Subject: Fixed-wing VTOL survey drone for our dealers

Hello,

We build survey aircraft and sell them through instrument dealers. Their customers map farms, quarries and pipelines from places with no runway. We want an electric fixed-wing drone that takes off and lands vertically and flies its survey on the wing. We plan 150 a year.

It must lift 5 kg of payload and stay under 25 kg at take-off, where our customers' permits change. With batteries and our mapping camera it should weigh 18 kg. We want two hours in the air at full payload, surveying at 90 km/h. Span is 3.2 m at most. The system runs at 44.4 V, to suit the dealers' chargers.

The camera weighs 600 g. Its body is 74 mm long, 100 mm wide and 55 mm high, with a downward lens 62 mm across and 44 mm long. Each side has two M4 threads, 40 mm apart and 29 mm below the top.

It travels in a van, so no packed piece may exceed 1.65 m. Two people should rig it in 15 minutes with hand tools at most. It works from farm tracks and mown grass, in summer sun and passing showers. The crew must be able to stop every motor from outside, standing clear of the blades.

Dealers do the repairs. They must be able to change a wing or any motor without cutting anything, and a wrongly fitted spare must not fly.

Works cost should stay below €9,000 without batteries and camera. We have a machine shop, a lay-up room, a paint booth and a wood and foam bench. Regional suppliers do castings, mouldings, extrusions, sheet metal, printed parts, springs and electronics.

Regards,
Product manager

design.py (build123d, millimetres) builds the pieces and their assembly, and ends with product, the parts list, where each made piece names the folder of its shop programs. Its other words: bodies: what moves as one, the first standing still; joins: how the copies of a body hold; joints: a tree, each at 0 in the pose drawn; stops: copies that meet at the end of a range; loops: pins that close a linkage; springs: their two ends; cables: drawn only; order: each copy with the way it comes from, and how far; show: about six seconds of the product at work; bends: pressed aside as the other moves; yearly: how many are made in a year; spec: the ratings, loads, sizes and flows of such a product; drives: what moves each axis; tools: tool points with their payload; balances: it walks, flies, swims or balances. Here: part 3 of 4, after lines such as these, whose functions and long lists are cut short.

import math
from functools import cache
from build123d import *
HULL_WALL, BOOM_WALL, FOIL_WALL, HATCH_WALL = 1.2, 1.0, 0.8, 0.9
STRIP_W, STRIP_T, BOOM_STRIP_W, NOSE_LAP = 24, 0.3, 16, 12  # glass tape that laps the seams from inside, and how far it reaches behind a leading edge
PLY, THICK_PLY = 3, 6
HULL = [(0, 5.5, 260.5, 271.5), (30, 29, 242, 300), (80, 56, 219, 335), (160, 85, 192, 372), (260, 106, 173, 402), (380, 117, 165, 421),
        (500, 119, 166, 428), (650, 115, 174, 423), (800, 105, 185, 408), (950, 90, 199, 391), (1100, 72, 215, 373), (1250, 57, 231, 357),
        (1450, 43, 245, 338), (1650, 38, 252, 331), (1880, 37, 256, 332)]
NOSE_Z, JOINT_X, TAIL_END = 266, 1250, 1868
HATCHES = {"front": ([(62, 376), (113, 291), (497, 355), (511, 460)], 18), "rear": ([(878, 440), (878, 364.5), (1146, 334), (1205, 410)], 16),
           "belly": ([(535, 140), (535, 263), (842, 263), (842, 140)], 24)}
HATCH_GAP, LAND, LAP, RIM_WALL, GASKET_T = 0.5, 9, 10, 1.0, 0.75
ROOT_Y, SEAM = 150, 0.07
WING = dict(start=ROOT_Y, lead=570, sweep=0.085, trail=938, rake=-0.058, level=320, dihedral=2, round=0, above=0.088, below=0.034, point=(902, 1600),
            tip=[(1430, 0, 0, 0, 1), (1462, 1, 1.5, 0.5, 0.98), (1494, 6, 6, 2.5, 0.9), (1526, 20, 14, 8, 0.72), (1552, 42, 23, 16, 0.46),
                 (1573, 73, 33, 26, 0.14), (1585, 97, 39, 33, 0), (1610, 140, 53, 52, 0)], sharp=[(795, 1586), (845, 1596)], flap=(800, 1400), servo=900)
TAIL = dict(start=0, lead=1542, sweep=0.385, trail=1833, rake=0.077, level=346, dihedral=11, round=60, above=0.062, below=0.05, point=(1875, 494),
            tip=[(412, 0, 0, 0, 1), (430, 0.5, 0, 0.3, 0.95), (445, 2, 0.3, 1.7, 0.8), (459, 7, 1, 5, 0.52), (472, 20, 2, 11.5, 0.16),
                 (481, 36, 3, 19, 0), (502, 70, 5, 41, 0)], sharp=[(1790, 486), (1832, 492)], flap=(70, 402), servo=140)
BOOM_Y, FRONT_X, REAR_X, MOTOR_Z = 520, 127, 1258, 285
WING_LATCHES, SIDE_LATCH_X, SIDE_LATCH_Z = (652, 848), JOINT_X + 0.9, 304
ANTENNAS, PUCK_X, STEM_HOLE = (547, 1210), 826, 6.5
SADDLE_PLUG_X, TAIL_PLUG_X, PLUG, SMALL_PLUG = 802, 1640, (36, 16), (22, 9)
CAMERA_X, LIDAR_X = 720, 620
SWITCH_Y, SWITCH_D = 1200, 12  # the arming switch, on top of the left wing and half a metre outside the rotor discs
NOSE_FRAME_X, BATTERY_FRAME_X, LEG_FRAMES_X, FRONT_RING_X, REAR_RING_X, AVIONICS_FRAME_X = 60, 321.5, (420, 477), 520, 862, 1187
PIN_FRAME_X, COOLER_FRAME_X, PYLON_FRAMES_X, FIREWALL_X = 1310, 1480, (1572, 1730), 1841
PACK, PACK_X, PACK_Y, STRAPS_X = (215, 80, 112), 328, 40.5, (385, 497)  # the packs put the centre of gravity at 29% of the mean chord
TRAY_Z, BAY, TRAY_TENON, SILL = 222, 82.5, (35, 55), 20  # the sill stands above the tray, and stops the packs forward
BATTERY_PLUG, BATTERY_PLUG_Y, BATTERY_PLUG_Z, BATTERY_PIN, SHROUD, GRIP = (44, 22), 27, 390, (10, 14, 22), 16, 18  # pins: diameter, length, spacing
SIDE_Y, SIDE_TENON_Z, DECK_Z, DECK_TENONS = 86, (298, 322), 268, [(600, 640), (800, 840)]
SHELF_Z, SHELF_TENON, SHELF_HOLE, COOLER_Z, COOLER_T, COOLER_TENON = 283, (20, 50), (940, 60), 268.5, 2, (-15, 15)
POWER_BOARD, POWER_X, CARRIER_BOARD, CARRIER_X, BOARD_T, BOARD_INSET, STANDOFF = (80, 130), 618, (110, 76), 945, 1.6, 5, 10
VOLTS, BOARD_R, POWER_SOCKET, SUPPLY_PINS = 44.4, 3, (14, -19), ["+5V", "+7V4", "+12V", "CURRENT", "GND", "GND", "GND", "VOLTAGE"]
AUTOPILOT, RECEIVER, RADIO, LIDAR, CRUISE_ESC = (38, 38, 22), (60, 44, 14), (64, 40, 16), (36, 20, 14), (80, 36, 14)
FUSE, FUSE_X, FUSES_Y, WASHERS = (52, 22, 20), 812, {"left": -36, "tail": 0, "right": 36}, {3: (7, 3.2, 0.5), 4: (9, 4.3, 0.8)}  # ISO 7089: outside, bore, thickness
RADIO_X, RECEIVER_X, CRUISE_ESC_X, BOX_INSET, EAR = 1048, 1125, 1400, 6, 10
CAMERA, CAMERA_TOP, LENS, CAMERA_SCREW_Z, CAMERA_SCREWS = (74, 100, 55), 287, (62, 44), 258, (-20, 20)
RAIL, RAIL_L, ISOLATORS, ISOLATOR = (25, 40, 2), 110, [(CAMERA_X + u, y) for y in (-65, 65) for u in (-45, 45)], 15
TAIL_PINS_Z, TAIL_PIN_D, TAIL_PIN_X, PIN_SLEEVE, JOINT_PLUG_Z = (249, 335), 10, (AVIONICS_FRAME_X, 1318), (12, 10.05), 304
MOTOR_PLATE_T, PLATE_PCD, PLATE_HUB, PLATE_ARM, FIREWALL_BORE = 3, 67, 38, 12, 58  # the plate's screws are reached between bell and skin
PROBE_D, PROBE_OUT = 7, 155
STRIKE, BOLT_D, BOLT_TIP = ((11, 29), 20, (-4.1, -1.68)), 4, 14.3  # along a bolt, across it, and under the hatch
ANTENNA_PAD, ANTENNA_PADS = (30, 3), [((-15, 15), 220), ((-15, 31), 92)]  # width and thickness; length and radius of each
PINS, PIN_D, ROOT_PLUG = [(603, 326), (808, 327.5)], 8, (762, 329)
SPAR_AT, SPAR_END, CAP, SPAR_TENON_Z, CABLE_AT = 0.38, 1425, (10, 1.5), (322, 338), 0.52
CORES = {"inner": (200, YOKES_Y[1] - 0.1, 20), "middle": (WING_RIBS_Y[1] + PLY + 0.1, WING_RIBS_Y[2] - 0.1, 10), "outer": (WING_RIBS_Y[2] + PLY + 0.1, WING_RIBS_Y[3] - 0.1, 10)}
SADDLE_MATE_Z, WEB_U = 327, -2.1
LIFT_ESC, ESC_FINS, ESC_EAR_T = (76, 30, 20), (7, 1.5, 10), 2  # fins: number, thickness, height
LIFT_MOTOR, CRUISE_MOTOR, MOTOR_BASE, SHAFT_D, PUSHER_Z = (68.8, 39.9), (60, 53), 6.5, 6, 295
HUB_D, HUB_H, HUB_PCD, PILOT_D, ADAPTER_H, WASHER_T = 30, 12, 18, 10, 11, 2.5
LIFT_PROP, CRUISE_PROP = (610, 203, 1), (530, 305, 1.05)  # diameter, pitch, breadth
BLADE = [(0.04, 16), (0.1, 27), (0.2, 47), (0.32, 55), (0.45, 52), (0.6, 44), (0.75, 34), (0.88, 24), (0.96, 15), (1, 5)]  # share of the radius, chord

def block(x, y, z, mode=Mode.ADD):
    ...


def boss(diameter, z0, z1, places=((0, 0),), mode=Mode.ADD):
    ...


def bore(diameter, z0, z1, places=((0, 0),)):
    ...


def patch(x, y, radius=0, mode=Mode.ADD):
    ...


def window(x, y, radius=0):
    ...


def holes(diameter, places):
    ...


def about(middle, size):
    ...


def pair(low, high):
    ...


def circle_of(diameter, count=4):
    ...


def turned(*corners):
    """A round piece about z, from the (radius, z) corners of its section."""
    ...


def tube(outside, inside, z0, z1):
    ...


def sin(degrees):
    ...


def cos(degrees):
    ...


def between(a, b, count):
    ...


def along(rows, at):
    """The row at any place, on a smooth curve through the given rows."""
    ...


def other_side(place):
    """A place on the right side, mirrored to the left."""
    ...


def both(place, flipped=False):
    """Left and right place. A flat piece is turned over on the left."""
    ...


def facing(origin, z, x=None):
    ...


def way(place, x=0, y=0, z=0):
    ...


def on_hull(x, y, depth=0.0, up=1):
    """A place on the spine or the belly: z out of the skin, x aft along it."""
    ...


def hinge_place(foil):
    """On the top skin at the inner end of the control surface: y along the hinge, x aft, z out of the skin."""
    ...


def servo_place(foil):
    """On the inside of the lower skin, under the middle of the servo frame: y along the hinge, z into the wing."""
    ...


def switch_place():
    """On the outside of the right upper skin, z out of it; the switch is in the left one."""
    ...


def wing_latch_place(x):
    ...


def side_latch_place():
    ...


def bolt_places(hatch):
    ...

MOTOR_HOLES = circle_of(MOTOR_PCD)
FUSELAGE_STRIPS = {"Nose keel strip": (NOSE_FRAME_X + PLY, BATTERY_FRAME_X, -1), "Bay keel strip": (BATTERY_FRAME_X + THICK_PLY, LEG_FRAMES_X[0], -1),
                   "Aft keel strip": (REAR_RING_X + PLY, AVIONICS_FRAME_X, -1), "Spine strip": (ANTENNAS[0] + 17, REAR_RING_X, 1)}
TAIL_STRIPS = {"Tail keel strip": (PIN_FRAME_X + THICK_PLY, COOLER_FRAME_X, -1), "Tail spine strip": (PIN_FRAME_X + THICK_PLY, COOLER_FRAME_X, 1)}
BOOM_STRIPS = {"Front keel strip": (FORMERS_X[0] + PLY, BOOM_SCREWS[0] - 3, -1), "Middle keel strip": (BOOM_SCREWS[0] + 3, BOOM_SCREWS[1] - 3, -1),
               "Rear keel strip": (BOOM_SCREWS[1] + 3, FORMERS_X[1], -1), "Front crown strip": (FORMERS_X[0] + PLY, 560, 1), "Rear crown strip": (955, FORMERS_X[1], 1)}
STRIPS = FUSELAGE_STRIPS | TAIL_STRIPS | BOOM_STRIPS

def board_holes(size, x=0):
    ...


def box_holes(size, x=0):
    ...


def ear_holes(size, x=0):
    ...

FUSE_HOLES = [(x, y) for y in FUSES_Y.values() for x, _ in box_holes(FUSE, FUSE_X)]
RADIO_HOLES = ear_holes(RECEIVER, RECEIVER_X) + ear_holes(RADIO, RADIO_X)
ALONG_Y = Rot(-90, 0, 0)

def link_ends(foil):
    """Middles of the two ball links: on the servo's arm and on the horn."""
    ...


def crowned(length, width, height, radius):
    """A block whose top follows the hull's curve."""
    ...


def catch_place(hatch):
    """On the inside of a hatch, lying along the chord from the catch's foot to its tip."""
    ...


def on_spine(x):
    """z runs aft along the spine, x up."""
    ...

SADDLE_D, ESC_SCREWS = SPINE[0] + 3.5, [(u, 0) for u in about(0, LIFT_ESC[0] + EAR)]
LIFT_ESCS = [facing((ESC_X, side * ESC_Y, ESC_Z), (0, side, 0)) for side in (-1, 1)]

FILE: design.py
def propeller(size, hand):
    """Two blades along x. With hand 1 it turns right-handed about z and blows toward +z."""
    diameter, pitch, breadth = size
    sections = []
    for t in between(0, 1, 18):
        share = BLADE[0][0] + (1 - BLADE[0][0]) * (0.35 * t + 0.65 * (1 - cos(180 * t)) / 2)
        r, chord, clear = share * diameter / 2, along(BLADE, share)[0] * breadth, 1 - math.exp(-(share / 0.13) ** 2)  # the twist sets in clear of the hub
        angle, thick = math.degrees(math.atan(pitch / (math.tau * math.hypot(r, 45)))) * clear, 1 + 7.5 * (1 - share) ** 3
        forward, upper = Vector(0, hand * cos(angle), -sin(angle)), Vector(0, -hand * sin(angle), -cos(angle))
        ring = [Vector(r, 0, HUB_H / 2 + 2 * clear) + forward * chord * (cos(a) / 2 - 0.08 * clear) + upper * (thick / 2 * sin(a) * (1 + cos(a) / 2) + a / 900)
                for a in between(-180, 180, 17)]
        sections.append(Wire([Edge.make_spline(ring, parameters=list(range(17))), Edge.make_line(ring[-1], ring[0])]))
    blade = Solid.make_loft(sections)
    with BuildPart() as prop:
        boss(HUB_D, 0, HUB_H)
        add([blade, blade.rotate(Axis.Z, 180)])
        bore(PILOT_D, 0, HUB_H)
        bore(3.2, 0, HUB_H, circle_of(HUB_PCD))
    return prop.part


def make_clockwise_propeller():
    return propeller(LIFT_PROP, 1)


def make_anticlockwise_propeller():
    return propeller(LIFT_PROP, -1)


def make_pusher_propeller():
    return propeller(CRUISE_PROP, 1)


def boxed(size, radius=3):
    """A bought unit that stands on z = 0, with two M3 holes in its underside."""
    with BuildPart() as unit:
        with BuildSketch():
            RectangleRounded(*size[:2], radius)
        extrude(amount=size[2])
        chamfer(unit.faces().sort_by(Axis.Z)[-1].edges(), 1)
        bore(3, 0, 6, box_holes(size))
    return unit.part


def eared(size):
    """A bought unit that is screwed down from its own side, by two ears."""
    with BuildPart() as unit:
        with BuildSketch():
            RectangleRounded(*size[:2], 3)
        extrude(amount=size[2])
        chamfer(unit.faces().sort_by(Axis.Z)[-1].edges(), 1)
        with BuildSketch():
            SlotOverall(size[1] + 2 * EAR, EAR, rotation=90)
            holes(3.2, ear_holes(size))
        extrude(amount=BOARD_T)
    return unit.part


def make_autopilot():
    with BuildPart() as cube:
        add(boxed(AUTOPILOT))
        block((-6, 6), (-15, 15), (0, 6), Mode.SUBTRACT)  # room for the carrier's socket
    return cube.part


def make_satellite_receiver():
    with BuildPart() as receiver:
        add(eared(RECEIVER))
        with Locations(Pos(0, 0, RECEIVER[2] / 2) * Rot(0, 90, 0)):
            boss(6.35, RECEIVER[0] / 2, RECEIVER[0] / 2 + 7, [(0, -12), (0, 12)])
    return receiver.part


def make_data_radio():
    with BuildPart() as radio:
        add(eared(RADIO))
        boss(8, RADIO[2], RADIO[2] + 55, [(-12, 0)])
    return radio.part


def make_lidar():
    with BuildPart() as lidar:
        add(eared(LIDAR))
        bore(9, LIDAR[2] - 1.5, LIDAR[2], [(-5.5, 0), (5.5, 0)])
    return lidar.part


def make_feed_fuse():
    return boxed(FUSE)


def make_cruise_controller():
    with BuildPart() as controller:
        add(boxed(CRUISE_ESC))
        for y in between(-12, 12, 7):
            block(about(0, CRUISE_ESC[0]), about(y, 2), (CRUISE_ESC[2] - 4, CRUISE_ESC[2]), Mode.SUBTRACT)
    return controller.part


def make_lift_controller():
    (length, height, depth), (count, fin, high) = LIFT_ESC, ESC_FINS
    pitch = (height - fin) / (count - 1)
    with BuildPart() as controller:
        block(about(0, length), about(0, height), (0, depth))
        chamfer(controller.faces().sort_by(Axis.Z)[-1].edges().filter_by(Axis.Y), high - 2)
        for y in between(*about(0, pitch * (count - 2)), count - 1):
            block(about(0, length), about(y, pitch - fin), (depth - high, depth), Mode.SUBTRACT)
        with BuildSketch():
            SlotOverall(length + 2 * EAR, EAR)
            holes(3.2, ESC_SCREWS)
        extrude(amount=ESC_EAR_T)
    return controller.part


def board(size, screws):
    with BuildPart() as pcb:
        with BuildSketch():
            RectangleRounded(*size, BOARD_R)
            holes(3.2, screws)
        extrude(amount=BOARD_T)
    return pcb.part


def make_power_board():
    return board(POWER_BOARD, board_holes(POWER_BOARD))


def make_carrier_board():
    return board(CARRIER_BOARD, board_holes(CARRIER_BOARD) + box_holes(AUTOPILOT))


PLUG_H, SOCKET_H, POWER_PIN, SIGNAL_PADS = 12, 14, (6, 10, 24), [(x, y) for x in (-4, 0, 4) for y in (-2, 2)]  # pins: diameter, length, spacing
CODING_HOLES, CODING_FOOT, CODING_NOSE = [(-7, 5), (7, 5)], (3, 4), (2, 8)  # a coding pin's foot and nose: diameter, length


def contact_pins(pin, toward):
    diameter, length, spacing = pin
    with Locations(*[(x, 0) for x in about(0, spacing)]):
        add(turned((0, 0), (diameter / 2, 0), (diameter / 2, toward * (length - 1)), (diameter / 2 - 0.8, toward * length), (0, toward * length)))


def connector(size, height, male):
    """Mating face at z = 0: the plug stands above it, the socket below. The power contacts float in the socket; sprung signal pins land on pads 3 across. Leads leave by flat lugs."""
    diameter, length, spacing = POWER_PIN
    with BuildPart() as body:
        with BuildSketch():
            RectangleRounded(*size, 1.5)
        extrude(amount=height if male else -height)
        if size == PLUG and male:
            contact_pins(POWER_PIN, -1)
            bore(CODING_FOOT[0], 0, CODING_FOOT[1], CODING_HOLES)
        elif size == PLUG:
            bore(diameter + 0.06, -length - 0.5, 0, [(x, 0) for x in about(0, spacing)])
            chamfer([wire.edge() for wire in body.faces().sort_by(Axis.Z)[-1].inner_wires()], 0.8)
            bore(CODING_FOOT[0], -CODING_FOOT[1] - CODING_NOSE[1], 0, CODING_HOLES)
        boss(1, -1, 0, SIGNAL_PADS) if male else bore(3, -1, 0, SIGNAL_PADS)
    return body.part


def make_power_plug():
    return connector(PLUG, PLUG_H, True)


def make_power_socket():
    return connector(PLUG, SOCKET_H, False)


def make_coding_pin():  # its nose points down from z = 0; its foot is 0.04 over its hole
    (foot, height), (nose, length) = CODING_FOOT, CODING_NOSE
    r = (foot + 0.04) / 2
    return turned((0, -length), (nose / 2 - 0.4, -length), (nose / 2, 1 - length), (nose / 2, 0), (r - 0.2, 0), (r, 0.4), (r, height - 0.4), (r - 0.2, height), (0, height))


def make_servo_plug():
    return connector(SMALL_PLUG, 8, True)


def make_servo_socket():
    return connector(SMALL_PLUG, 8, False)


def keyed_nose(wall):
    """Two corners are cut off at the minus end, so that it mates one way round only."""
    with BuildSketch() as nose:
        Rectangle(*(size - 2 * wall for size in BATTERY_PLUG))
        chamfer(vertices().group_by(Axis.X)[0], 5)
    return nose.sketch


def make_battery_plug():  # the pack's half: its contacts lie sunk in the nose, with those of the cell taps and the thermistor for the charger between them
    diameter, length, spacing = BATTERY_PIN
    with BuildPart() as plug:
        extrude(keyed_nose(1.6), amount=SHROUD)
        with BuildSketch(Plane.XY.offset(SHROUD)):
            RectangleRounded(*BATTERY_PLUG, 1.5)
        extrude(amount=GRIP)
        bore(diameter - 0.02, 0, length + 0.5, [(x, 0) for x in about(0, spacing)])  # sprung, they grip the pins
        bore(1, 0, 6, [(x, y) for x in (-1.27, 1.27) for y in between(-3.81, 3.81, 4)])
    return plug.part


def make_battery_socket():  # the aircraft's half: its pins stand inside the shroud
    with BuildPart() as socket:
        with BuildSketch():
            RectangleRounded(*BATTERY_PLUG, 1.5)
        extrude(amount=SHROUD, both=True)
        extrude(keyed_nose(1.5), amount=SHROUD, mode=Mode.SUBTRACT)
        contact_pins(BATTERY_PIN, 1)
    return socket.part


def make_battery_pack():
    with BuildPart() as pack:
        block((0, PACK[0]), about(0, PACK[1]), (0, PACK[2]))
        fillet(pack.edges().filter_by(Axis.X), 3)
        with BuildSketch(Plane.XZ):  # carrying handle
            patch(about(PACK[0] / 2 + 4, 76), about(PACK[2], 36), 12)
            window(about(PACK[0] / 2 + 4, 72), about(PACK[2], 32), 10)
        extrude(amount=10, both=True)
    return pack.part


def make_battery_strap():
    half = PACK_Y + PACK[1] / 2
    with BuildPart() as strap:
        with BuildSketch(Plane.YZ):
            patch((-half - 1.2, half + 1.2), (-PLY - 1.2, PACK[2] + 1.2), 1.3)
            window((-half, half), (-PLY, PACK[2]))
        extrude(amount=12.5, both=True)
    return strap.part


def make_camera():
    with BuildPart() as camera:
        block(about(0, CAMERA[0]), about(0, CAMERA[1]), (-CAMERA[2], 0))
        fillet(camera.edges().filter_by(Axis.Y), 4)
        boss(LENS[0], -CAMERA[2] - LENS[1], -CAMERA[2])
        bore(LENS[0] - 16, -CAMERA[2] - LENS[1], -CAMERA[2] - LENS[1] + 3)
        with Locations(Pos(0, 0, CAMERA_SCREW_Z - CAMERA_TOP) * ALONG_Y):
            for span in pair(CAMERA[1] / 2 - 8, CAMERA[1] / 2):
                bore(4, *span, [(u, 0) for u in CAMERA_SCREWS])
    return camera.part


RAIL_TOP = DECK_Z + PLY + ISOLATOR + RAIL[2]
RAIL_HOLES = [(x - CAMERA_X, y - CAMERA[1] / 2) for x, y in ISOLATORS if y > 0]


def make_payload_rail():  # an angle along x, its corner on the axis; it hangs upside down
    width, height, wall = RAIL
    with BuildPart() as rail:
        block(about(0, RAIL_L), (0, width), (0, wall))
        block(about(0, RAIL_L), (0, wall), (0, height))
        bore(4.5, 0, wall, RAIL_HOLES)
        with Locations(Pos(0, 0, RAIL_TOP - CAMERA_SCREW_Z) * ALONG_Y):
            bore(4.5, 0, wall, [(u, 0) for u in CAMERA_SCREWS])
    return rail.part


STUD = 10


def make_isolator():
    with BuildPart() as buffer:
        boss(ISOLATOR, 0, ISOLATOR)
        boss(4, -STUD, ISOLATOR + STUD)
    return buffer.part


def make_pitot_probe():  # its tip is at z = 0
    r, end = PROBE_D / 2, PROBE_OUT + NOSE_FRAME_X + 8
    return turned((0.8, 0), (1.6, 0), (2.6, 4), (2.6, 40), (r, 46), (r, end), (0.8, end))


BUSH_PROFILE = (PROBE_D / 2 + 0.05, 0), (HULL[0][1], 0), (HULL[0][1], 0.6), (PROBE_D / 2 + 0.9, 7), (PROBE_D / 2 + 0.05, 7)


def make_nose_bush():
    return turned(*BUSH_PROFILE)


def make_airspeed_sensor():
    with BuildPart() as sensor:
        block((-12, 12), (-9, 9), (0, 7))
        boss(3, 7, 13, [(-3, 0), (3, 0)])
    return sensor.part


def make_antenna():
    with BuildPart() as antenna:
        add(turned((3.175, 0), (13.5, 0), (13.5, 60), (0, 60), (0, 8), (3.175, 8)))
        fillet(antenna.edges().filter_by(GeomType.CIRCLE).sort_by(Axis.Z)[-1], 3)
    return antenna.part


PAD_DEPTH = -HULL_WALL - 0.15 - ANTENNA_PAD[1], -HULL_WALL - 0.15


def antenna_pad(length, radius):  # spreads a knock on the antenna
    with BuildPart() as pad:
        add(crowned(length, ANTENNA_PAD[0], PAD_DEPTH, radius))
        bore(STEM_HOLE + 0.2, *PAD_DEPTH)
    return pad.part


def make_front_antenna_pad():
    return antenna_pad(*ANTENNA_PADS[0])


def make_rear_antenna_pad():
    return antenna_pad(*ANTENNA_PADS[1])


def make_antenna_socket():  # SMA bulkhead jack, 1/4-36
    with BuildPart() as jack:
        with BuildSketch(Plane.XY.offset(PAD_DEPTH[0])):
            RegularPolygon(4, 6, major_radius=False)
        extrude(amount=-2)
        boss(6.35, PAD_DEPTH[0], 7)
        boss(5, -10, PAD_DEPTH[0])
    return jack.part


def make_compass_puck():
    with BuildPart() as puck:
        boss(36, 0, 8)
        fillet(puck.edges().sort_by(Axis.Z)[-1], 3)
        boss(STEM_HOLE - 0.4, -6, 0)
    return puck.part


def make_arming_switch():  # its bezel bears on z = 0; it is screwed from outside into a nut that is bonded to the skin
    r = SWITCH_D / 2
    return turned((0, -16), (r - 1, -16), (r - 1, -11), (r, -11), (r, 0), (r + 1.5, 0), (r + 1.5, 0.8), (r, 1.5), (4.5, 1.5), (4.5, 2.5), (0, 2.5))


def make_switch_nut():
    return hexagon(15, 3, SWITCH_D)


# ---------------------------------------------------------------- standard fasteners
def screw(d, length, head, height, key):
    with BuildPart() as piece:
        add(turned((0, -length), (0.38 * d, -length), (d / 2, 0.12 * d - length), (d / 2, 0), (head / 2, 0), (head / 2, 0.9 * height), (0.45 * head, height), (0, height)))
        with BuildSketch(Plane.XY.offset(height)):
            RegularPolygon(key / 2, 6, major_radius=False)
        extrude(amount=-0.55 * height, mode=Mode.SUBTRACT)
    return piece.part


def cap_screw(d, length):  # ISO 4762
    return screw(d, length, {2: 3.8, 3: 5.5, 4: 7}[d], d, {2: 1.5, 3: 2.5, 4: 3}[d])


def thumb_screw(length):
    with BuildPart() as piece:
        add(screw(5, length, 14, 6, 4))
        bore(1.6, 0, 6, circle_of(14.6, 16))
    return piece.part

def make_leg_screw():  # ISO 7380 M5 x 25
    return turned((0, -25), (1.9, -25), (2.5, -24.4), (2.5, 0), (4.75, 0), (4.75, 0.4), (4.3, 1.1), (1.9, 2.75), (0, 2.75))


def make_mount_screw():  # ISO 7380 M4 x 6
    return turned((0, -6), (1.55, -6), (2, -5.52), (2, 0), (3.8, 0), (3.8, 0.33), (3.45, 0.88), (1.55, 2.2), (0, 2.2))


def make_tapping_screw():  # 2.2 x 6.5
    return turned((0, -6.5), (0.2, -6.5), (1.1, -4.74), (1.1, 0), (2.1, 0), (2.1, 1.06), (1.4, 1.83), (0, 1.83))


def washer(d):
    outside, inside, thickness = WASHERS[d]
    return tube(outside, inside, 0, thickness)


def hexagon(flats, height, d):
    with BuildPart() as piece:
        with BuildSketch():
            RegularPolygon(flats / 2, 6, major_radius=False)
            Circle(d / 2, mode=Mode.SUBTRACT)
        extrude(amount=height)
    return piece.part


def lock_nut(d):  # ISO 10511
    flats, threaded, height = {2: (4, 1.6, 2.2), 4: (7, 3.2, 5)}[d]
    with BuildPart() as nut:
        add(hexagon(flats, threaded, d))
        add(tube(0.94 * flats, d, threaded, height))
    return nut.part


def make_standoff():
    flats, up = 5.5, (Align.CENTER, Align.CENTER, Align.MIN)
    with BuildPart() as standoff:
        Cylinder(0.59 * flats, STANDOFF, align=up)
        chamfer(standoff.edges().filter_by(GeomType.CIRCLE), 0.08 * flats)
        with BuildSketch():
            RegularPolygon(flats / 2, 6, major_radius=False, rotation=30)
        extrude(amount=STANDOFF, mode=Mode.INTERSECT)
        bore(3, 0, STANDOFF)
    return standoff.part


def make_insert(d=5, length=8):  # knurled
    return tube(d + 1, d, -length, 0)


# ---------------------------------------------------------------- places; of a pair, the left comes first
def spread(places, inner):
    return [place * spot for place in places for spot in inner]


def spots(corners, z=0.0, down=False):
    return [Pos(x, y, z) * Rot(180 * down, 0, 0) for x, y in corners]


def on_washers(places, d):
    return spread(places, [Pos(0, 0, WASHERS[d][2])])


def on_surfaces(place_of, flipped=False):
    """For both ailerons, then both ruddervators."""
    return [place for foil in (WING, TAIL) for place in both(place_of(foil), flipped)]


def link_place(foil, end):
    """At one of a pushrod's balls: x along the rod, z along the hinge."""
    a, b = link_ends(foil)
    return Plane((a, b)[end], b - a, way(hinge_place(foil), y=1)).location


def on_links(spot):
    return [place for foil in (WING, TAIL) for side in (0, 1) for place in (both(link_place(foil, end) * spot)[side] for end in (0, 1))]


UP, DOWN, AFT, AHEAD, RIGHT, LEFT = (0, 0, 1), (0, 0, -1), (1, 0, 0), (-1, 0, 0), (0, 1, 0), (0, -1, 0)
BOOMS = [Pos(0, side * BOOM_Y, 0) for side in (-1, 1)]
LIFT_BASES = spread(BOOMS, [facing((x, 0, MOTOR_Z), DOWN) for x in (FRONT_X, REAR_X)])
BASES = [*LIFT_BASES, facing((FIREWALL_X + THICK_PLY + MOTOR_PLATE_T, 0, PUSHER_Z), AFT)]
MOTORS = [LIFT_MOTOR] * 4 + [CRUISE_MOTOR]
ROTORS = [base * Rot(0, 0, angle) for base, angle in zip(BASES, (3, 0, 0, 0, 87))]
BELL_ENDS = [rotor * Pos(0, 0, motor[1]) for rotor, motor in zip(ROTORS, MOTORS)]
HUBS = spread(BELL_ENDS, [Pos(0, 0, ADAPTER_H)])
LATCHES = [*(both(wing_latch_place(x))[side] for side in (0, 1) for x in WING_LATCHES), *both(side_latch_place())]
SERVO_FRAMES = on_surfaces(servo_place)
BOLTS = [place for hatch in HATCHES for place in bolt_places(hatch)]
ROOT_PLUGS = [facing((ROOT_PLUG[0], ROOT_Y + 0.05, ROOT_PLUG[1]), RIGHT)]
# At every joint the half that stays live is the socket, with its contacts sunk
CONNECTORS = [*both(ROOT_PLUGS[0]), *spread(BOOMS, [facing((SADDLE_PLUG_X, 0, SADDLE_MATE_Z), DOWN)]), facing((JOINT_X + 0.05, 0, JOINT_PLUG_Z), AFT)]
# The booms' rotors are handed, so each saddle is coded: a pin stands in one hole of the plug, and a second, sunk flush, stops the socket's other hole. Left and right are opposite
CODING_PINS = [place for k, saddle_place in enumerate(CONNECTORS[2:4])
               for place in (saddle_place * Pos(*CODING_HOLES[k]), saddle_place * Pos(*CODING_HOLES[1 - k], -CODING_FOOT[1]))]
BATTERY_CONNECTORS = [facing((FRONT_RING_X - 2, y, BATTERY_PLUG_Z), AHEAD) for y in (-BATTERY_PLUG_Y, BATTERY_PLUG_Y)]
BOARD_SEATS = [*spots(board_holes(POWER_BOARD, POWER_X), DECK_Z + PLY), *spots(board_holes(CARRIER_BOARD, CARRIER_X) + RADIO_HOLES, SHELF_Z + PLY),
               *spots(ear_holes(LIDAR, LIDAR_X), DECK_Z, down=True)]
POWER_Z, CARRIER_Z = DECK_Z + PLY + STANDOFF, SHELF_Z + PLY + STANDOFF
RAILS = [Pos(CAMERA_X, 0, RAIL_TOP) * Rot(0, 0, angle) * Pos(0, CAMERA[1] / 2, 0) * Rot(0, 180, 0) for angle in (180, 0)]
MASTS = [on_hull(x, 0) for x in ANTENNAS]
SWITCH = other_side(switch_place())
ESC_SEATS = spread(spread(BOOMS, LIFT_ESCS), spots(ESC_SCREWS))
# Screw heads and nuts that lie on plywood; each has a washer
UNDER_BOARDS = spread(BOARD_SEATS, [Pos(0, 0, -PLY) * Rot(180, 0, 0)])
OVER_FUSES, UNDER_ISOLATORS = spots(FUSE_HOLES, DECK_Z + PLY), spots(ISOLATORS, DECK_Z, down=True)


# ---------------------------------------------------------------- the product
def made(material, finish, *names, **words):
    return {name: {"folder": name.lower().replace(" ", "_"), "material": material, "finish": finish, **words} for name in names}


def bought(what, material, finish, grams, **words):
    return {"bought": what, "material": material, "finish": finish, "grams": grams, **words}


def standard(what, *names):
    return {name: {"bought": what} for name in names}


def tapped(d, pitch, places, z0, z1, male=False):
    return [{"male": male, "d": d, "pitch": pitch, "from": [x, y, z0], "to": [x, y, z1]} for x, y in places]


def unit_holes(size):
    return tapped(3, 0.5, box_holes(size), 0, 6)


def motor_unit(kind, what, motor, grams):
    return {f"{kind} motor base": bought(what, "aluminium", "#202020 paint", grams[0], threads=tapped(4, 0.7, MOTOR_HOLES, 0, MOTOR_BASE)),
            f"{kind} motor stator": bought(what, "copper", "copper", grams[1]), f"{kind} motor bearing": bought(what, "bearing steel", "steel", 4),
            f"{kind} motor bell": bought(what, "steel", "#202020 paint", grams[2], threads=tapped(3, 0.5, circle_of(HUB_PCD), motor[1], motor[1] - 6))}


def thumb(length):
    return bought(f"knurled thumb screw M5 x {length} with locking patch", "stainless steel", "blackened steel", round(6.5 + 0.15 * length, 1), threads=tapped(5, 0.8, [(0, 0)], 0, -length, True))


def one(name, number=1):
    return f"{name}-{number}"


def some(name, count, group=0):
    """One of the equal groups of a piece's copies."""
    return [one(name, group * count + n + 1) for n in range(count)]


def each(*names, number=1):
    return [one(name, number) for name in names]


def xyz(vector):
    return [round(v, 4) for v in vector]


def glued(first, *others):
    return [[first, other, "glue"] for other in others]


def put(copies, toward=None, travel=0, **words):
    return {"put": [copies] if isinstance(copies, str) else list(copies), **({"from": xyz(toward), "travel": travel} if travel else {}), **words}


def group(name, first, steps, toward=None, travel=0, **words):
    """Built aside on its first piece, then put in."""
    return [{"group": name, "steps": [put(first), *steps] if first else steps}, put("@" + name, toward, travel, **words)]


def with_washers(name, count, toward, travel, number=0, fastener="screw"):
    return [put(some(f"{name} {part}", count, number), toward, travel) for part in ("washer", fastener)]


def copies_in(steps):
    return [copy for step in steps for copy in (copies_in(step["steps"]) if "steps" in step else step["put"]) if copy[0] != "@"]


WHITE, CARBON, WOOD = "#e8e9ec paint", "#1c1c1e plastic", "birch"
SIDES, SIGNS = ("Left", "Right"), (-1, 1)
HATCH_NAMES = [hatch.capitalize() for hatch in HATCHES]
HATCH_BOLTS, HATCH_SWINGS = [(1, 2), (3,), (4,)], {"front": (498, 2), "rear": (1161, 2.4), "belly": (835.5, 2.4)}  # where and how far each swings
ROTOR_NAMES = ["front left rotor", "rear left rotor", "front right rotor", "rear right rotor", "pusher"]
PROPELLERS = ["Clockwise propeller-1", "Anticlockwise propeller-1", "Anticlockwise propeller-2", "Clockwise propeller-2", "Pusher propeller-1"]
SURFACES = [(foil, kind, k, carrier) for foil, kind in ((WING, "Aileron"), (TAIL, "Ruddervator")) for k in (0, 1)
            for carrier in ["tail" if foil is TAIL else f"{SIDES[k].lower()} wing"]]
CARRIERS = ["left wing", "left wing", "right wing", "right wing", "tail", "tail"]  # of each rotor and latch
LATCH_NAMES = ["left front latch", "left rear latch", "right front latch", "right rear latch", "left tail latch", "right tail latch"]
WING_RIBS = ["Inner boom rib", "Outer boom rib", "Aileron rib", "Wing tip rib"]
WING_CORES = [f"{bay} {part} core" for bay in CORES for part in ("front", "rear")]
TAIL_RIBS = ["Inner tail rib", "Middle tail rib", "Tail tip rib"]
FRAMES = each("Nose frame", "Battery frame", "Front leg frame", "Rear leg frame", "Front ring", "Rear ring", "Avionics frame", "Fuselage joint frame")
TAIL_FRAMES = each("Tail joint frame", "Pin frame", "Cooler frame", "Front pylon frame", "Rear pylon frame", "Firewall")


def pieces():
    handed = lambda *names: [f"{side} {name}" for name in names for side in SIDES]
    servo, bolt = "thin wing servo 30 x 10 x 35.5, 7.4 V 1.1 N m, steel gears", "spring hatch bolt 4 mm"
    connector = "blind-mating connector, two floating 6 mm contacts 60 A (120 A for 30 s), 6 sprung signal contacts 5 A, 2 coding holes"
    battery = "keyed anti-spark battery connector, 10 mm contacts 180 A (300 A for 10 s)"
    tape = lambda width, length: bought(f"glass joining tape {width} x {STRIP_T}", "glass fibre", "#d8dcc8 plastic", round(0.0017 * width * STRIP_T * length, 1))
    return {
        **made("ASA", WHITE, *handed("fuselage half", "tail boom half", "boom half", "upper wing skin", "lower wing skin", "aileron tray", "ruddervator tray"),
               "Upper tail skin", "Lower tail skin", "Front hatch", "Rear hatch", "Belly hatch", "Aileron plate", "Ruddervator plate", "Servo cover"),
        **made("ASA", "#505256 plastic", "Front hatch rim", "Rear hatch rim", "Belly hatch rim"),
        **made("PA12", WHITE, "Leg pad"),
        **made("aluminium 6061-T6", WHITE, "Control horn"),
        **made("PA12", "#505256 plastic", "Leg mount", "Fin shoe", "Pylon block", "Tail block", "Servo frame",
               "Front hard point", "Rear hard point", "Front saddle", "Rear saddle", "Bolt strike", "Front antenna pad", "Rear antenna pad"),
        **made("PA12", "#505256 plastic", "Hatch catch", flexible=True),
        **made("plywood", WOOD, *(copy[:-2] for copy in FRAMES + TAIL_FRAMES[:-1]), *WING_RIBS, *TAIL_RIBS, "Root rib", "Side plate", "Battery tray", "Payload deck",
               "Avionics shelf", "Wing spar", "Aileron web", "Tail spar", "Ruddervator web", "Fin core", "Front former", "Rear former"),
        **made("foam", "#d9e2ea plastic", *handed(*WING_CORES)),
        **made("aluminium 7075-T6", WHITE, *handed("leg")),
        **made("aluminium 7075-T6", "aluminium", "Root yoke", "Boom yoke"),
        **made("aluminium 7075-T6", "black anodised", "Latch housing", "Latch keeper"),
        **made("aluminium 7075-T6", "grey anodised", "Latch lever"),
        **made("aluminium 6061-T6", "aluminium", "Motor mount", "Boom spine", "Firewall", "Motor plate", "Payload rail", "Incidence pin", "Nose bush",
               "Long crush sleeve", "Short crush sleeve", "Tail crush sleeve"),
        **made("aluminium 6061-T6", "black anodised", "Propeller adapter", "Propeller washer"),
        **made("aluminium 5052-H32", "aluminium", "Cooling plate"),
        **made("stainless steel 304", "stainless steel", "Latch spring"),
        **made("FR4", "green", "Power board", "Carrier board"),
        "Main tube": bought("carbon tube 25 x 21", "carbon fibre", CARBON, 223),
        "Centre sleeve": bought("carbon sleeve tube 27 x 25.1, 300 long", "carbon fibre", CARBON, 36),
        "Wing sleeve": bought("braided carbon sleeve tube 27 x 25.1, 348 long", "carbon fibre", CARBON, 42),
        "Tail pin": bought("carbon rod 10", "carbon fibre", CARBON, 16),
        "Tail pin sleeve": bought("carbon sleeve tube 12 x 10.05, 63 long", "carbon fibre", CARBON, 3.3),
        **{name: tape(BOOM_STRIP_W if name in BOOM_STRIPS else STRIP_W, x1 - x0) for name, (x0, x1, _) in STRIPS.items()},
        **{name: tape(30, SPAR_END - ROOT_Y) for name in handed("nose strip")}, "Tail nose strip": tape(30, 900),
        "Spar cap": bought("carbon strip 10 x 1.5", "carbon fibre", CARBON, 30),
        **{f"{kind} hinge": bought("aramid hinge tape 16 mm", "fabric", WHITE, grams, flexible=True) for kind, grams in (("Aileron", 1.5), ("Ruddervator", 0.9))},
        **{f"{hatch} gasket": bought(f"closed-cell foam tape 6 x {GASKET_T}", "foam", "black rubber", 1) for hatch in HATCH_NAMES},
        "Bolt case": bought(bolt, "acetal", "black plastic", 1.5), "Bolt pin": bought(bolt, "stainless steel", "stainless steel", 2.8),
        **motor_unit("Lift", "brushless outrunner motor 68.8 x 39.9, 150 rpm/V, 44 V 55 A", LIFT_MOTOR, (35, 170, 127)),
        **motor_unit("Cruise", "brushless outrunner motor 60 x 53, 180 rpm/V, 44 V 60 A", CRUISE_MOTOR, (42, 240, 160)),
        "Clockwise propeller": bought("carbon propeller 24 x 8, clockwise", "carbon fibre", CARBON, 65),
        "Anticlockwise propeller": bought("carbon propeller 24 x 8, anticlockwise", "carbon fibre", CARBON, 65),
        "Pusher propeller": bought("carbon propeller 21 x 12", "carbon fibre", CARBON, 70),
        "Lift controller": bought("motor controller 12S 60 A with current limit and digital throttle line, potted in a finned case", "aluminium", "#202020 paint", 80),
        "Cruise controller": bought("motor controller 12S 100 A with current limit, potted", "aluminium", "black plastic", 90, threads=unit_holes(CRUISE_ESC)),
        "Servo case": bought(servo, "aluminium", "#b02020 paint", 24), "Servo arm": bought(servo, "aluminium", "aluminium", 3),
        **{f"{kind} {part}": bought(f"M3 pushrod with two ball links, {kind.lower()}", *rest) for kind in ("Aileron", "Ruddervator")
           for part, rest in (("pushrod", ("steel", "zinc steel", 3.5)), ("link ball", ("brass", "brass", 0.4)))},
        "Battery pack": bought("lithium battery pack 6S 22.2 V 40 Ah with 150 A fuse, protection and thermistor", "plastic", "#2a4a8a plastic", 4000),
        "Battery strap": bought("hook-and-loop strap 25 mm", "webbing", "black", 14, flexible=True),
        "Feed fuse": bought("bolt-down fuse 70 A 58 V in its covered holder", "PA6", "black plastic", 45, threads=unit_holes(FUSE)),
        "Grommet": bought("push-in rubber grommet, 11 mm bore, for a 14 mm hole in a 1 mm wall", "rubber", "black rubber", 0.8, flexible=True),
        "Battery plug": bought(f"{battery}, female half", "PA6", "#d8a800 plastic", 40),
        "Battery socket": bought(f"{battery}, shrouded male half", "PA6", "#d8a800 plastic", 36),
        "Power plug": bought(f"{connector}, plug", "PA6", "black plastic", 15), "Power socket": bought(f"{connector}, socket", "PA6", "black plastic", 13),
        "Coding pin": bought("push-in coding pin of the blind-mating connector", "PA6", "#b02020 plastic", 0.06),
        "Servo plug": bought("6-way spring contact connector 5 A, pin half", "PA6", "#207040 plastic", 2), "Servo socket": bought("6-way spring contact connector 5 A, pad half", "PA6", "#207040 plastic", 2),
        "Autopilot": bought("autopilot module 5 V 2.5 W with duplicated inertial sensors", "aluminium", "#e06a10 paint", 35, threads=unit_holes(AUTOPILOT)),
        "Satellite receiver": bought("two-antenna RTK receiver 5 V 1 W", "aluminium", "black plastic", 45),
        "Data radio": bought("data radio 12 V 5 W with its whip antenna", "aluminium", "aluminium", 60),
        "Lidar": bought("landing lidar 5 V 0.6 W", "plastic", "black plastic", 11),
        "Camera": bought("mapping camera 12 V 6 W with 35 mm lens", "aluminium", "black plastic", 600, threads=[
            {"male": False, "d": 4, "pitch": 0.7, "from": [u, side * CAMERA[1] / 2, CAMERA_SCREW_Z - CAMERA_TOP], "to": [u, side * (CAMERA[1] / 2 - 8), CAMERA_SCREW_Z - CAMERA_TOP]}
            for side in SIGNS for u in CAMERA_SCREWS]),
        "Isolator": bought("soft silicone buffer mount 15 x 15 M4, 20 Shore A, 11 N/mm, two studs 10 mm", "silicone", "black rubber", 8.2,
                           threads=tapped(4, 0.7, [(0, 0)], 0, -STUD, True) + tapped(4, 0.7, [(0, 0)], ISOLATOR, ISOLATOR + STUD, True)),
        "Pitot probe": bought("pitot-static probe 7 x 223", "aluminium", "#a8aaae paint", 16),
        "Airspeed sensor": bought("differential pressure sensor 5 V 0.1 W", "plastic", "black plastic", 4),
        "Antenna": bought("helical satellite antenna 27 x 60, SMA", "plastic", "#121214 plastic", 22, threads=tapped(6.35, 0.706, [(0, 0)], 0, 8)),
        "Antenna socket": bought("SMA bulkhead jack", "brass", "brass", 4, threads=tapped(6.35, 0.706, [(0, 0)], PAD_DEPTH[0], 7, True)),
        "Compass puck": bought("compass and backup satellite module 5 V 0.3 W", "plastic", WHITE, 14),
        "Standoff": bought("hexagon standoff M3 x 10, female-female, 5.5 across flats, brass", "brass", "brass", 1.76,
                           threads=tapped(3, 0.5, [(0, 0)], 0, STANDOFF / 2) + tapped(3, 0.5, [(0, 0)], STANDOFF, STANDOFF / 2)),
        "Long boom screw": thumb(40), "Short boom screw": thumb(25), "Tail screw": thumb(40),
        "Arming switch": bought("sealed latching push switch 30 V 1 A, M12 x 0.75 bush", "aluminium", "#b02020 paint", 5, threads=tapped(SWITCH_D, 0.75, [(0, 0)], 0, -11, True)),
        "Switch nut": bought("panel nut M12 x 0.75", "brass", "nickel", 2, threads=tapped(SWITCH_D, 0.75, [(0, 0)], 0, 3)),
        # Machine screws without a lock nut are set with threadlocker
        **standard("ISO2338 3x30", "Latch pin"), **standard("ISO7380 M5x25", "Leg screw"), **standard("INSERT M5x8", "Leg insert", "Saddle insert", "Pylon insert"),
        **standard("TAPPING 2.2x6.5", "Servo screw", "Cover screw"), **standard("INSERT M4x6", "Drawer insert"), **standard("INSERT M3x4", "Controller insert"),
        **standard("ISO2338 4x28", "Saddle pin"), **standard("ISO7380 M4x6", "Mount screw"),
        **standard("ISO4762 M2x12", "Link screw"), **standard("ISO10511 M2", "Link nut"), **standard("ISO10511 M4", "Isolator nut", "Rail nut"),
        **standard("ISO4762 M3x6", "Board screw", "Autopilot screw", "Controller screw", "Lift controller screw"), **standard("ISO4762 M3x30", "Propeller screw"),
        **standard("ISO4762 M3x8", "Standoff screw", "Fuse screw", "Motor plate screw"),
        **standard("ISO7089 M3", "Standoff washer", "Fuse washer"), **standard("ISO7089 M4", "Isolator washer"),
        **standard("ISO4762 M4x8", "Camera screw", "Drawer screw", "Cruise motor screw"), **standard("ISO4762 M4x10", "Lift motor screw")}


# ---------------------------------------------------------------- order of assembly
def latch_steps(n):
    """A latch is potted in with its joint closed, so that its hook sits behind the keeper without play."""
    place = LATCHES[n]
    return group(LATCH_NAMES[n], one("Latch housing", n + 1), [
        put(one("Latch spring", n + 1), way(place, z=1), 15), put(one("Latch lever", n + 1), way(place, z=1), 15), put(one("Latch pin", n + 1), way(place, y=1), 40)], way(place, z=1), 30)


def motor_copies(n):
    kind, k = ("Lift", n) if n < 4 else ("Cruise", 0)
    return [*each(f"{kind} motor base", f"{kind} motor stator", f"{kind} motor bell", number=k + 1), *some(f"{kind} motor bearing", 2, k)]


def propeller_steps(n):
    out = way(BASES[n], z=1)
    return [put(one("Propeller adapter", n + 1), out, 40), put(PROPELLERS[n], out, 40), put(one("Propeller washer", n + 1), out, 30), put(some("Propeller screw", 4, n), out, 45)]


def surface_copies(n):
    _, kind, k, _ = SURFACES[n]
    return one(f"{kind} plate", k + 1), one(f"{SIDES[k]} {kind.lower()} tray"), one("Control horn", n + 1)


def surface_steps(n):
    """Hinges one control surface, and fits its servo and linkage."""
    foil, kind, k, _ = SURFACES[n]
    hinge, (top, tray, horn) = both(hinge_place(foil))[k], surface_copies(n)
    below, outward = way(SERVO_FRAMES[n], z=-1), way(both(link_place(foil, 0))[k], z=1)
    return [*group(f"{SIDES[k]} {kind}".lower(), top, [put(tray, way(hinge, z=-1), 30), put(horn, way(hinge, z=-1), 40)], way(hinge, x=1), 150),
            put(one(f"{kind} hinge", k + 1), way(hinge, z=1), 80),
            put(each("Servo case", "Servo arm", number=n + 1), below, 80), put(some("Servo screw", 2, n), below, 80),
            put(one("Servo cover", n + 1), below, 80), put(some("Cover screw", 4, n), below, 80),
            {"put": [one(f"{kind} pushrod", k + 1), *some(f"{kind} link ball", 2, k)], "from": xyz(below), "travel": 80},
            put(some("Link screw", 2, n), outward, 20), put(some("Link nut", 2, n), -outward, 10)]


def boom_steps(k):
    n, front, rear = k + 1, way(on_spine(FRONT_X), z=-1), way(on_spine(REAR_X), z=1)
    on_sides = lambda name, count, travel, *groups: [put(some(name, count, number), toward, travel) for number, toward in zip(groups, (LEFT, RIGHT))]
    steps = [put(one("Front saddle", n), front, 540), put(one("Rear saddle", n), rear, 550), put(some("Saddle pin", 2, k), LEFT, 50),
             put(one("Front former", n), front, 60), put(one("Rear former", n), rear, 60),
             put(one("Motor mount", 2 * k + 1), front, 40), put(one("Motor mount", 2 * k + 2), rear, 40), *on_sides("Mount screw", 2, 30, 2 * k, 2 * k + 1),
             put(one("Grommet", 2 * k + 1), RIGHT, 20), put(one("Grommet", 2 * k + 2), LEFT, 20), *on_sides("Controller insert", 2, 20, 2 * k, 2 * k + 1),
             put(some("Saddle insert", 2, k), UP, 20), put(one("Power plug", 3 + k), UP, 30), put(one("Coding pin", 2 * k + 1), UP, 20),
             *(put(one(name, n), (0, 0, up), 50) for name, (_, _, up) in BOOM_STRIPS.items()),
             put(one("Left boom half", n), LEFT, 60), put(one("Right boom half", n), RIGHT, 60),
             *on_sides("Lift controller", 1, 40, 2 * k, 2 * k + 1), *on_sides("Lift controller screw", 2, 40, 2 * k, 2 * k + 1)]
    for m in (2 * k, 2 * k + 1):
        steps += [put(motor_copies(m), DOWN, 70), put(some("Lift motor screw", 4, m), UP, 70), *propeller_steps(m)]
    return group(f"{SIDES[k].lower()} boom", one("Boom spine", n), steps, DOWN, 150)


def wing_steps(k):
    n, out, inward, side = k + 1, (0, SIGNS[k], 0), (0, -SIGNS[k], 0), SIDES[k].lower()
    return [{"put": [one("Wing spar", n)]},
            *group(f"{side} boom station", one("Inner boom rib", n), [
                put(each("Front hard point", "Rear hard point", number=n), out, 30), put(one("Outer boom rib", n), out, 30), put(one("Boom yoke", n), inward, 30),
                put(each("Long crush sleeve", "Short crush sleeve", number=n), UP, 50), put(one("Power socket", 3 + k), DOWN, 30), put(one("Coding pin", 2 * k + 2), DOWN, 20)], UP, 90),
            put([one(rib, n) for rib in WING_RIBS if "boom" not in rib], UP, 90),
            put(one("Spar cap", 2 * k + 1), UP, 60), put(one("Spar cap", 2 * k + 2), DOWN, 90),
            put(one("Aileron web", n), AFT, 150),
            *group(f"{side} wing root", one("Root rib", 3 + k), [
                put(some("Incidence pin", 2, k), out, 40), put(one("Root yoke", n), out, 30), put(one("Power plug", n), inward, 30)], inward, 80),
            put(one("Wing sleeve", n), inward, 400), put(each(*(f"{SIDES[k]} {core}" for core in WING_CORES)), UP, 90), put(one(f"{SIDES[k]} upper wing skin"), UP, 120),
            *[put("Switch nut-1", DOWN, 60)][k:],  # bonded to the upper skin through the core's window
            *group(f"{side} wing underside", one(f"{SIDES[k]} lower wing skin"), [
                put([*each(f"{SIDES[k]} nose strip"), one("Servo frame", n)], UP, 120)], DOWN, 150),
            *[put("Arming switch-1", way(SWITCH, z=1), 40)][k:],
            *surface_steps(k), *boom_steps(k), put(each("Long boom screw", "Short boom screw", number=n), UP, 110)]


def v_tail_steps():
    return group("V-tail", "Tail spar-1", [
        *group("tail centre", "Tail block-1", [put("Servo plug-1", DOWN, 20)], AHEAD, 60), put(some("Tail crush sleeve", 2), UP, 40),
        put([one(rib, n) for rib in TAIL_RIBS[:2] for n in (1, 2)], UP, 90), put(some("Ruddervator web", 2), AFT, 120),
        put("Tail tip rib-1", LEFT, 30), put("Tail tip rib-2", RIGHT, 30), put("Upper tail skin-1", UP, 130),
        *group("tail underside", "Lower tail skin-1", [put(["Tail nose strip-1", *some("Servo frame", 2, 1)], UP, 130)], DOWN, 150), *surface_steps(2), *surface_steps(3)], UP, 60)


def tail_steps():
    return [{"put": ["Right tail boom half-1"]},
            *group("tail joint", "Pin frame-1", [put(some("Tail pin", 2), AHEAD, 30), put("Tail joint frame-1", AHEAD, 90), put("Power plug-5", AHEAD, 90),
                                                 put(some("Drawer insert", 2), AHEAD, 90)], LEFT, 130),
            put("Cooler frame-1", LEFT, 100),
            *group("pylon", "Pylon block-1", [
                put(some("Pylon insert", 2), UP, 20), put("Servo socket-1", UP, 20), put("Front pylon frame-1", AHEAD, 20), put("Rear pylon frame-1", AFT, 20),
                put("Fin core-1", DOWN, 40)], LEFT, 60),
            put("Firewall-1", LEFT, 90), put(each(*TAIL_STRIPS), LEFT, 90), put("Left tail boom half-1", LEFT, 130), put("Fin shoe-1", DOWN, 20),
            *group("controller drawer", "Cooling plate-1", [put("Cruise controller-1", UP, 20), put(some("Controller screw", 2), DOWN, 15)], AHEAD, 310),
            put(some("Drawer screw", 2), AHEAD, 80),
            *group("pusher drive", "Motor plate-1", [put(motor_copies(4), AFT, 20), put(some("Cruise motor screw", 4), AHEAD, 20)], AFT, 60),
            put(some("Motor plate screw", 4), AFT, 80), *propeller_steps(4),
            *v_tail_steps(), put(some("Tail screw", 2), UP, 130)]


def chassis_steps():
    return group("chassis", "Payload deck-1", [
        put(some("Standoff", 2, 6), DOWN, 20), *with_washers("Standoff", 2, UP, 15, 6), put("Lidar-1", DOWN, 20), put(some("Board screw", 2, 6), DOWN, 30),
        put(some("Feed fuse", 3), DOWN, 40), *with_washers("Fuse", 6, UP, 25),
        put(some("Standoff", 4), UP, 15), *with_washers("Standoff", 4, DOWN, 25), put("Power board-1", UP, 20), put(some("Board screw", 4), UP, 30),
        put(some("Isolator", 4), UP, 30), *with_washers("Isolator", 4, DOWN, 25, fastener="nut"),
        *group("payload", "Camera-1", [put("Payload rail-1", LEFT, 20), put(some("Camera screw", 2), LEFT, 40),
                                       put("Payload rail-2", RIGHT, 20), put(some("Camera screw", 2, 1), RIGHT, 40)], UP, 130),
        put(some("Rail nut", 4), UP, 20), put("Side plate-1", LEFT, 20), put("Side plate-2", RIGHT, 20),
        put("Front ring-1", AHEAD, 20), put("Rear ring-1", AFT, 20), put(some("Battery socket", 2), AHEAD, 40),
        *group("avionics", "Avionics shelf-1", [
            put(some("Standoff", 4, 1), UP, 15), *with_washers("Standoff", 4, DOWN, 15, 1),
            *group("flight controller", "Carrier board-1", [put("Autopilot-1", UP, 20), put(some("Autopilot screw", 2), DOWN, 15)], UP, 20),
            put(some("Board screw", 4, 1), UP, 40), put(some("Standoff", 4, 2), UP, 50), *with_washers("Standoff", 4, DOWN, 15, 2),
            put("Avionics frame-1", AFT, 20)], AFT, 20),
        *group("battery bay", "Leg mount-1", [
            put(some("Leg insert", 4), UP, 20), put("Front leg frame-1", AHEAD, 20), put("Rear leg frame-1", AFT, 20), put("Battery tray-1", UP, 130),
            put("Battery frame-1", AHEAD, 20)], path=[[0, 0, 4], [-120, 0, 0]]),
        *(step for n, (name, toward) in enumerate(zip(HATCH_NAMES, (UP, UP, DOWN))) for step in group(f"{name.lower()} rim", f"{name} hatch rim-1", [
            put(one("Bolt strike", m), way(BOLTS[m - 1], z=-1), 30) for m in HATCH_BOLTS[n]], toward, 160))], LEFT, 260)


def hatch_steps(n):
    """The bolts are hooked under their strikes; then the front end is pressed down until its catch snaps in."""
    name, hatch = HATCH_NAMES[n], list(HATCHES)[n]
    up, (hinge_x, swing) = -1 if hatch == "belly" else 1, HATCH_SWINGS[hatch]
    hinge = on_hull(hinge_x, 0, HATCH_WALL, up)
    fittings = [put(each("Bolt case", "Bolt pin", number=m), way(BOLTS[m - 1], z=-1), 30) for m in HATCH_BOLTS[n]]
    return [put(one(f"{name} gasket"), (0, 0, up), 160),
            *group(f"{hatch} cover", one(f"{name} hatch"), [put(one("Hatch catch", n + 1), way(catch_place(hatch), z=-1), 30), *fittings],
                   turn={"at": xyz(hinge.position), "axis": [0, up, 0], "angle": swing}, path=[xyz(way(hinge, x=STRIKE[0][0] - BOLT_TIP - 1)), [0, 0, 180 * up]])]


def fuselage_steps():
    steps = [{"put": ["Right fuselage half-1"]}, *chassis_steps(),
             *group("nose", "Nose frame-1", [put("Airspeed sensor-1", AFT, 20)], LEFT, 100),
             *group("fuselage joint", "Fuselage joint frame-1", [
                 put("Power socket-5", AFT, 20), *(put(one("Latch keeper", n + 1), way(LATCHES[n], z=1), 30) for n in (4, 5))], LEFT, 130),
             *(step for n, name in enumerate(("Front", "Rear")) for step in group(f"{name.lower()} mast", f"{name} antenna pad-1", [
                 put(one("Antenna socket", n + 1), way(MASTS[n], z=-1), 20)], LEFT, 40)),
             put(some("Tail pin sleeve", 2), AFT, 80), put(each(*FUSELAGE_STRIPS), LEFT, 140), put("Left fuselage half-1", LEFT, 170),
             {"put": ["Satellite receiver-1"], "path": [[0, 0, 10], [-80, 0, 0], [0, 0, 100]]}, put("Data radio-1", UP, 110), put(some("Board screw", 4, 2), UP, 110),
             put("Pitot probe-1", AHEAD, 90), put("Nose bush-1", AHEAD, 170), put("Compass puck-1", way(on_hull(PUCK_X, 0), z=1), 40),
             *(put(one("Antenna", n + 1), way(MASTS[n], z=1), 80) for n in (0, 1)),
             put("Leg pad-1", DOWN, 20), put(each("Left leg", "Right leg"), DOWN, 30), put(some("Leg screw", 4), DOWN, 40)]
    for k in (0, 1):
        steps += group(f"{SIDES[k].lower()} stub", one("Root rib", k + 1), [
            put(one("Power socket", k + 1), (0, SIGNS[k], 0), 20), *(put(one("Latch keeper", n + 1), way(LATCHES[n], z=1), 30) for n in (2 * k, 2 * k + 1))], (0, SIGNS[k], 0), 50)
    return steps + [put("Centre sleeve-1", LEFT, 320)]


def order():
    slide_in = {"path": [[0, 0, SILL + 2], [-60, 0, 0], [0, 0, 200]]}
    return [*fuselage_steps(), put("Main tube-1", LEFT, 680),
            *group("left wing", None, wing_steps(0), LEFT, 380), *group("right wing", None, wing_steps(1), RIGHT, 380),
            *group("tail", None, tail_steps(), AFT, 90), *(step for n in range(len(LATCHES)) for step in latch_steps(n)),
            *({"put": [copy], **slide_in} for copy in some("Battery pack", 2)), *({"put": [copy], "in_place": "threaded"} for copy in some("Battery strap", 2)),
            {"put": some("Battery plug", 2), "path": [[-40, 0, 0], [0, 0, 70]]}, *hatch_steps(0), *hatch_steps(1), *hatch_steps(2)]


# ---------------------------------------------------------------- bodies, joins and joints
def surface_name(n):
    return f"{SIDES[SURFACES[n][2]]} {SURFACES[n][1]}".lower()


def bodies():
    moving = {name: [motor_copies(n)[2], *copies_in(propeller_steps(n))] for n, name in enumerate(ROTOR_NAMES)}
    for n, (_, kind, k, _) in enumerate(SURFACES):
        link = lambda end: [one(f"{kind} link ball", 2 * k + end), *each("Link screw", "Link nut", number=2 * n + end)]
        moving |= {surface_name(n): [*surface_copies(n), *link(2)], f"{surface_name(n)} servo": [one("Servo arm", n + 1), *link(1)],
                   f"{surface_name(n)} rod": [one(f"{kind} pushrod", k + 1)]}
    moving |= {name: [one("Latch lever", n + 1)] for n, name in enumerate(LATCH_NAMES)}
    moving |= {f"hatch bolt {n + 1}": [one("Bolt pin", n + 1)] for n in range(len(BOLTS))}
    moving |= {f"{hatch} hatch": [one(f"{HATCH_NAMES[n]} hatch"), one("Hatch catch", n + 1), *(one("Bolt case", m) for m in HATCH_BOLTS[n])] for n, hatch in enumerate(HATCHES)}
    taken = {copy for copies in moving.values() for copy in copies}
    parts = {"left wing": wing_steps(0), "right wing": wing_steps(1), "tail": tail_steps()}
    for n, carrier in enumerate(CARRIERS):
        parts[carrier] += latch_steps(n)
    return {"fuselage": [], **{name: [copy for copy in copies_in(steps) if copy not in taken] for name, steps in parts.items()}, **moving}


def joins():
    halves, tail_halves = each("Left fuselage half", "Right fuselage half"), each("Left tail boom half", "Right tail boom half")
    tail_ribs = [one(rib, n) for rib in TAIL_RIBS for n in (1, 2)]
    found = [*glued(*halves), *glued(*tail_halves), *glued("Upper tail skin-1", "Lower tail skin-1"),
             *glued("Payload deck-1", *some("Side plate", 2)), *glued("Avionics shelf-1", "Rear ring-1", "Avionics frame-1"),
             *glued("Battery tray-1", *FRAMES[1:5]), *glued("Leg mount-1", *FRAMES[2:4]), *glued("Nose frame-1", "Pitot probe-1", "Airspeed sensor-1"),
             *glued("Nose bush-1", "Pitot probe-1"), *glued("Front ring-1", *some("Battery socket", 2)),
             *([*each("Battery plug", "Battery socket", number=n), "press"] for n in (1, 2)),  # pushed in and pulled out by hand, held by its sprung contacts
             *glued("Front antenna pad-1", *halves, "Antenna socket-1"), *glued("Rear antenna pad-1", *halves, "Antenna socket-2"),
             *glued("Fuselage joint frame-1", "Power socket-5", *some("Latch keeper", 2, 2)), *glued("Tail joint frame-1", "Power plug-5", *some("Latch housing", 2, 2), *some("Drawer insert", 2)),
             *glued("Pylon block-1", *TAIL_FRAMES[3:5], *tail_halves, "Servo socket-1"), *glued("Fin core-1", *TAIL_FRAMES[3:5], "Fin shoe-1"),
             *glued("Tail block-1", "Tail spar-1", "Servo plug-1", *some("Tail crush sleeve", 2)), *glued("Tail spar-1", *tail_ribs[:4]),
             *glued("Switch nut-1", "Left upper wing skin-1"),
             # These inserts are knurled and melted in; the straps close by hook and loop
             *([insert, "Leg mount-1", "press"] for insert in some("Leg insert", 4)), *([insert, "Pylon block-1", "press"] for insert in some("Pylon insert", 2)),
             *([strap, other, "tie"] for strap in some("Battery strap", 2) for other in (*some("Battery pack", 2), "Battery tray-1")),
             *([one("Latch pin", n + 1), one("Latch housing", n + 1), "press"] for n in range(len(LATCHES)))]
    for n, name in enumerate(HATCH_NAMES):
        found += glued(f"{name} hatch rim-1", *halves, f"{name} gasket-1", *(one("Bolt strike", m) for m in HATCH_BOLTS[n]))
        found += glued(f"{name} hatch-1", one("Hatch catch", n + 1), *(one("Bolt case", m) for m in HATCH_BOLTS[n]))
    for skin_copy in each("Upper tail skin", "Lower tail skin"):
        found += glued(skin_copy, "Tail spar-1", "Tail nose strip-1", *tail_ribs, *some("Ruddervator web", 2))
    for k, n in ((0, 1), (1, 2)):
        skins, shells, ribs = each(f"{SIDES[k]} upper wing skin", f"{SIDES[k]} lower wing skin"), each("Left boom half", "Right boom half", number=n), each(*WING_RIBS, number=n)
        saddles, formers, strips = each("Front saddle", "Rear saddle", number=n), each("Front former", "Rear former", number=n), each(*BOOM_STRIPS, number=n)
        fillings, yokes = each(*(f"{SIDES[k]} {name}" for name in (*WING_CORES, "nose strip"))), each("Root yoke", "Boom yoke", number=n)
        found += [*glued(halves[k], *FRAMES, one("Root rib", n), "Leg mount-1", "Compass puck-1", *each(*FUSELAGE_STRIPS)),
                  *glued(tail_halves[k], *TAIL_FRAMES, "Fin core-1", "Fin shoe-1", *each(*TAIL_STRIPS)),
                  *glued(one("Tail pin", n), *TAIL_FRAMES[:2]), *glued(one("Tail pin sleeve", n), *FRAMES[-2:]),
                  *glued(one("Side plate", n), "Front ring-1", "Rear ring-1", "Centre sleeve-1"),
                  *glued(one("Root rib", n), "Centre sleeve-1", one("Power socket", n), *some("Latch keeper", 2, k)),
                  *glued(one("Root rib", 2 + n), one("Power plug", n), *some("Latch housing", 2, k), *some("Incidence pin", 2, k), *skins),
                  *glued(one("Wing spar", n), one("Root rib", 2 + n), *ribs, *some("Spar cap", 2, k)), *glued(one("Wing sleeve", n), one("Root rib", 2 + n), ribs[0], *yokes),
                  *glued(yokes[0], one("Root rib", 2 + n), one("Wing spar", n)), *glued(yokes[1], ribs[0], one("Wing spar", n)),
                  *glued(one("Front hard point", n), *ribs[:2], one("Long crush sleeve", n)),
                  *glued(one("Rear hard point", n), *ribs[:2], one("Short crush sleeve", n), one("Power socket", 2 + n)),
                  *glued(one("Aileron web", n), *ribs[2:]), *glued(one("Ruddervator web", n), *each(*TAIL_RIBS, number=n)),
                  *glued(skins[0], skins[1], *ribs, *fillings, one("Spar cap", 2 * k + 1), one("Aileron web", n)),
                  *glued(skins[1], *ribs, *fillings, one("Spar cap", 2 * k + 2), one("Aileron web", n), one("Servo frame", n)), *glued("Lower tail skin-1", one("Servo frame", 2 + n)),
                  *glued(one("Boom spine", n), *saddles, *formers, *some("Motor mount", 2, k)),
                  *([pin, saddle_copy, "glue"] for pin, saddle_copy in zip(some("Saddle pin", 2, k), saddles)),
                  *([insert, saddles[1], "press"] for insert in some("Controller insert", 4, k)),
                  *glued(saddles[1], one("Power plug", 2 + n)),
                  *([pin, half, "press"] for pin, half in zip(some("Coding pin", 2, k), each("Power plug", "Power socket", number=2 + n))),
                  *glued(shells[0], shells[1], *saddles, *formers, *strips), *glued(shells[1], *saddles, *formers, *strips),
                  *([insert, saddle_copy, "press"] for insert, saddle_copy in zip(some("Saddle insert", 2, k), saddles))]
    for n, (foil, kind, k, _) in enumerate(SURFACES):
        top, tray, horn = surface_copies(n)
        found += glued(top, tray, horn) + glued(one(f"{kind} hinge", k + 1), top, one(f"{SIDES[k]} upper wing skin" if foil is WING else "Upper tail skin"))
    return found


def joint(name, kind, on, at, axis, **words):
    return {"name": name, "type": kind, "on": on, "moves": name, "at": xyz(at), "axis": xyz(axis), **words}


def hinge_axis(n):
    """Along the hinge, so that a positive angle lowers the trailing edge."""
    return way(both(hinge_place(SURFACES[n][0]))[SURFACES[n][2]], y=1)
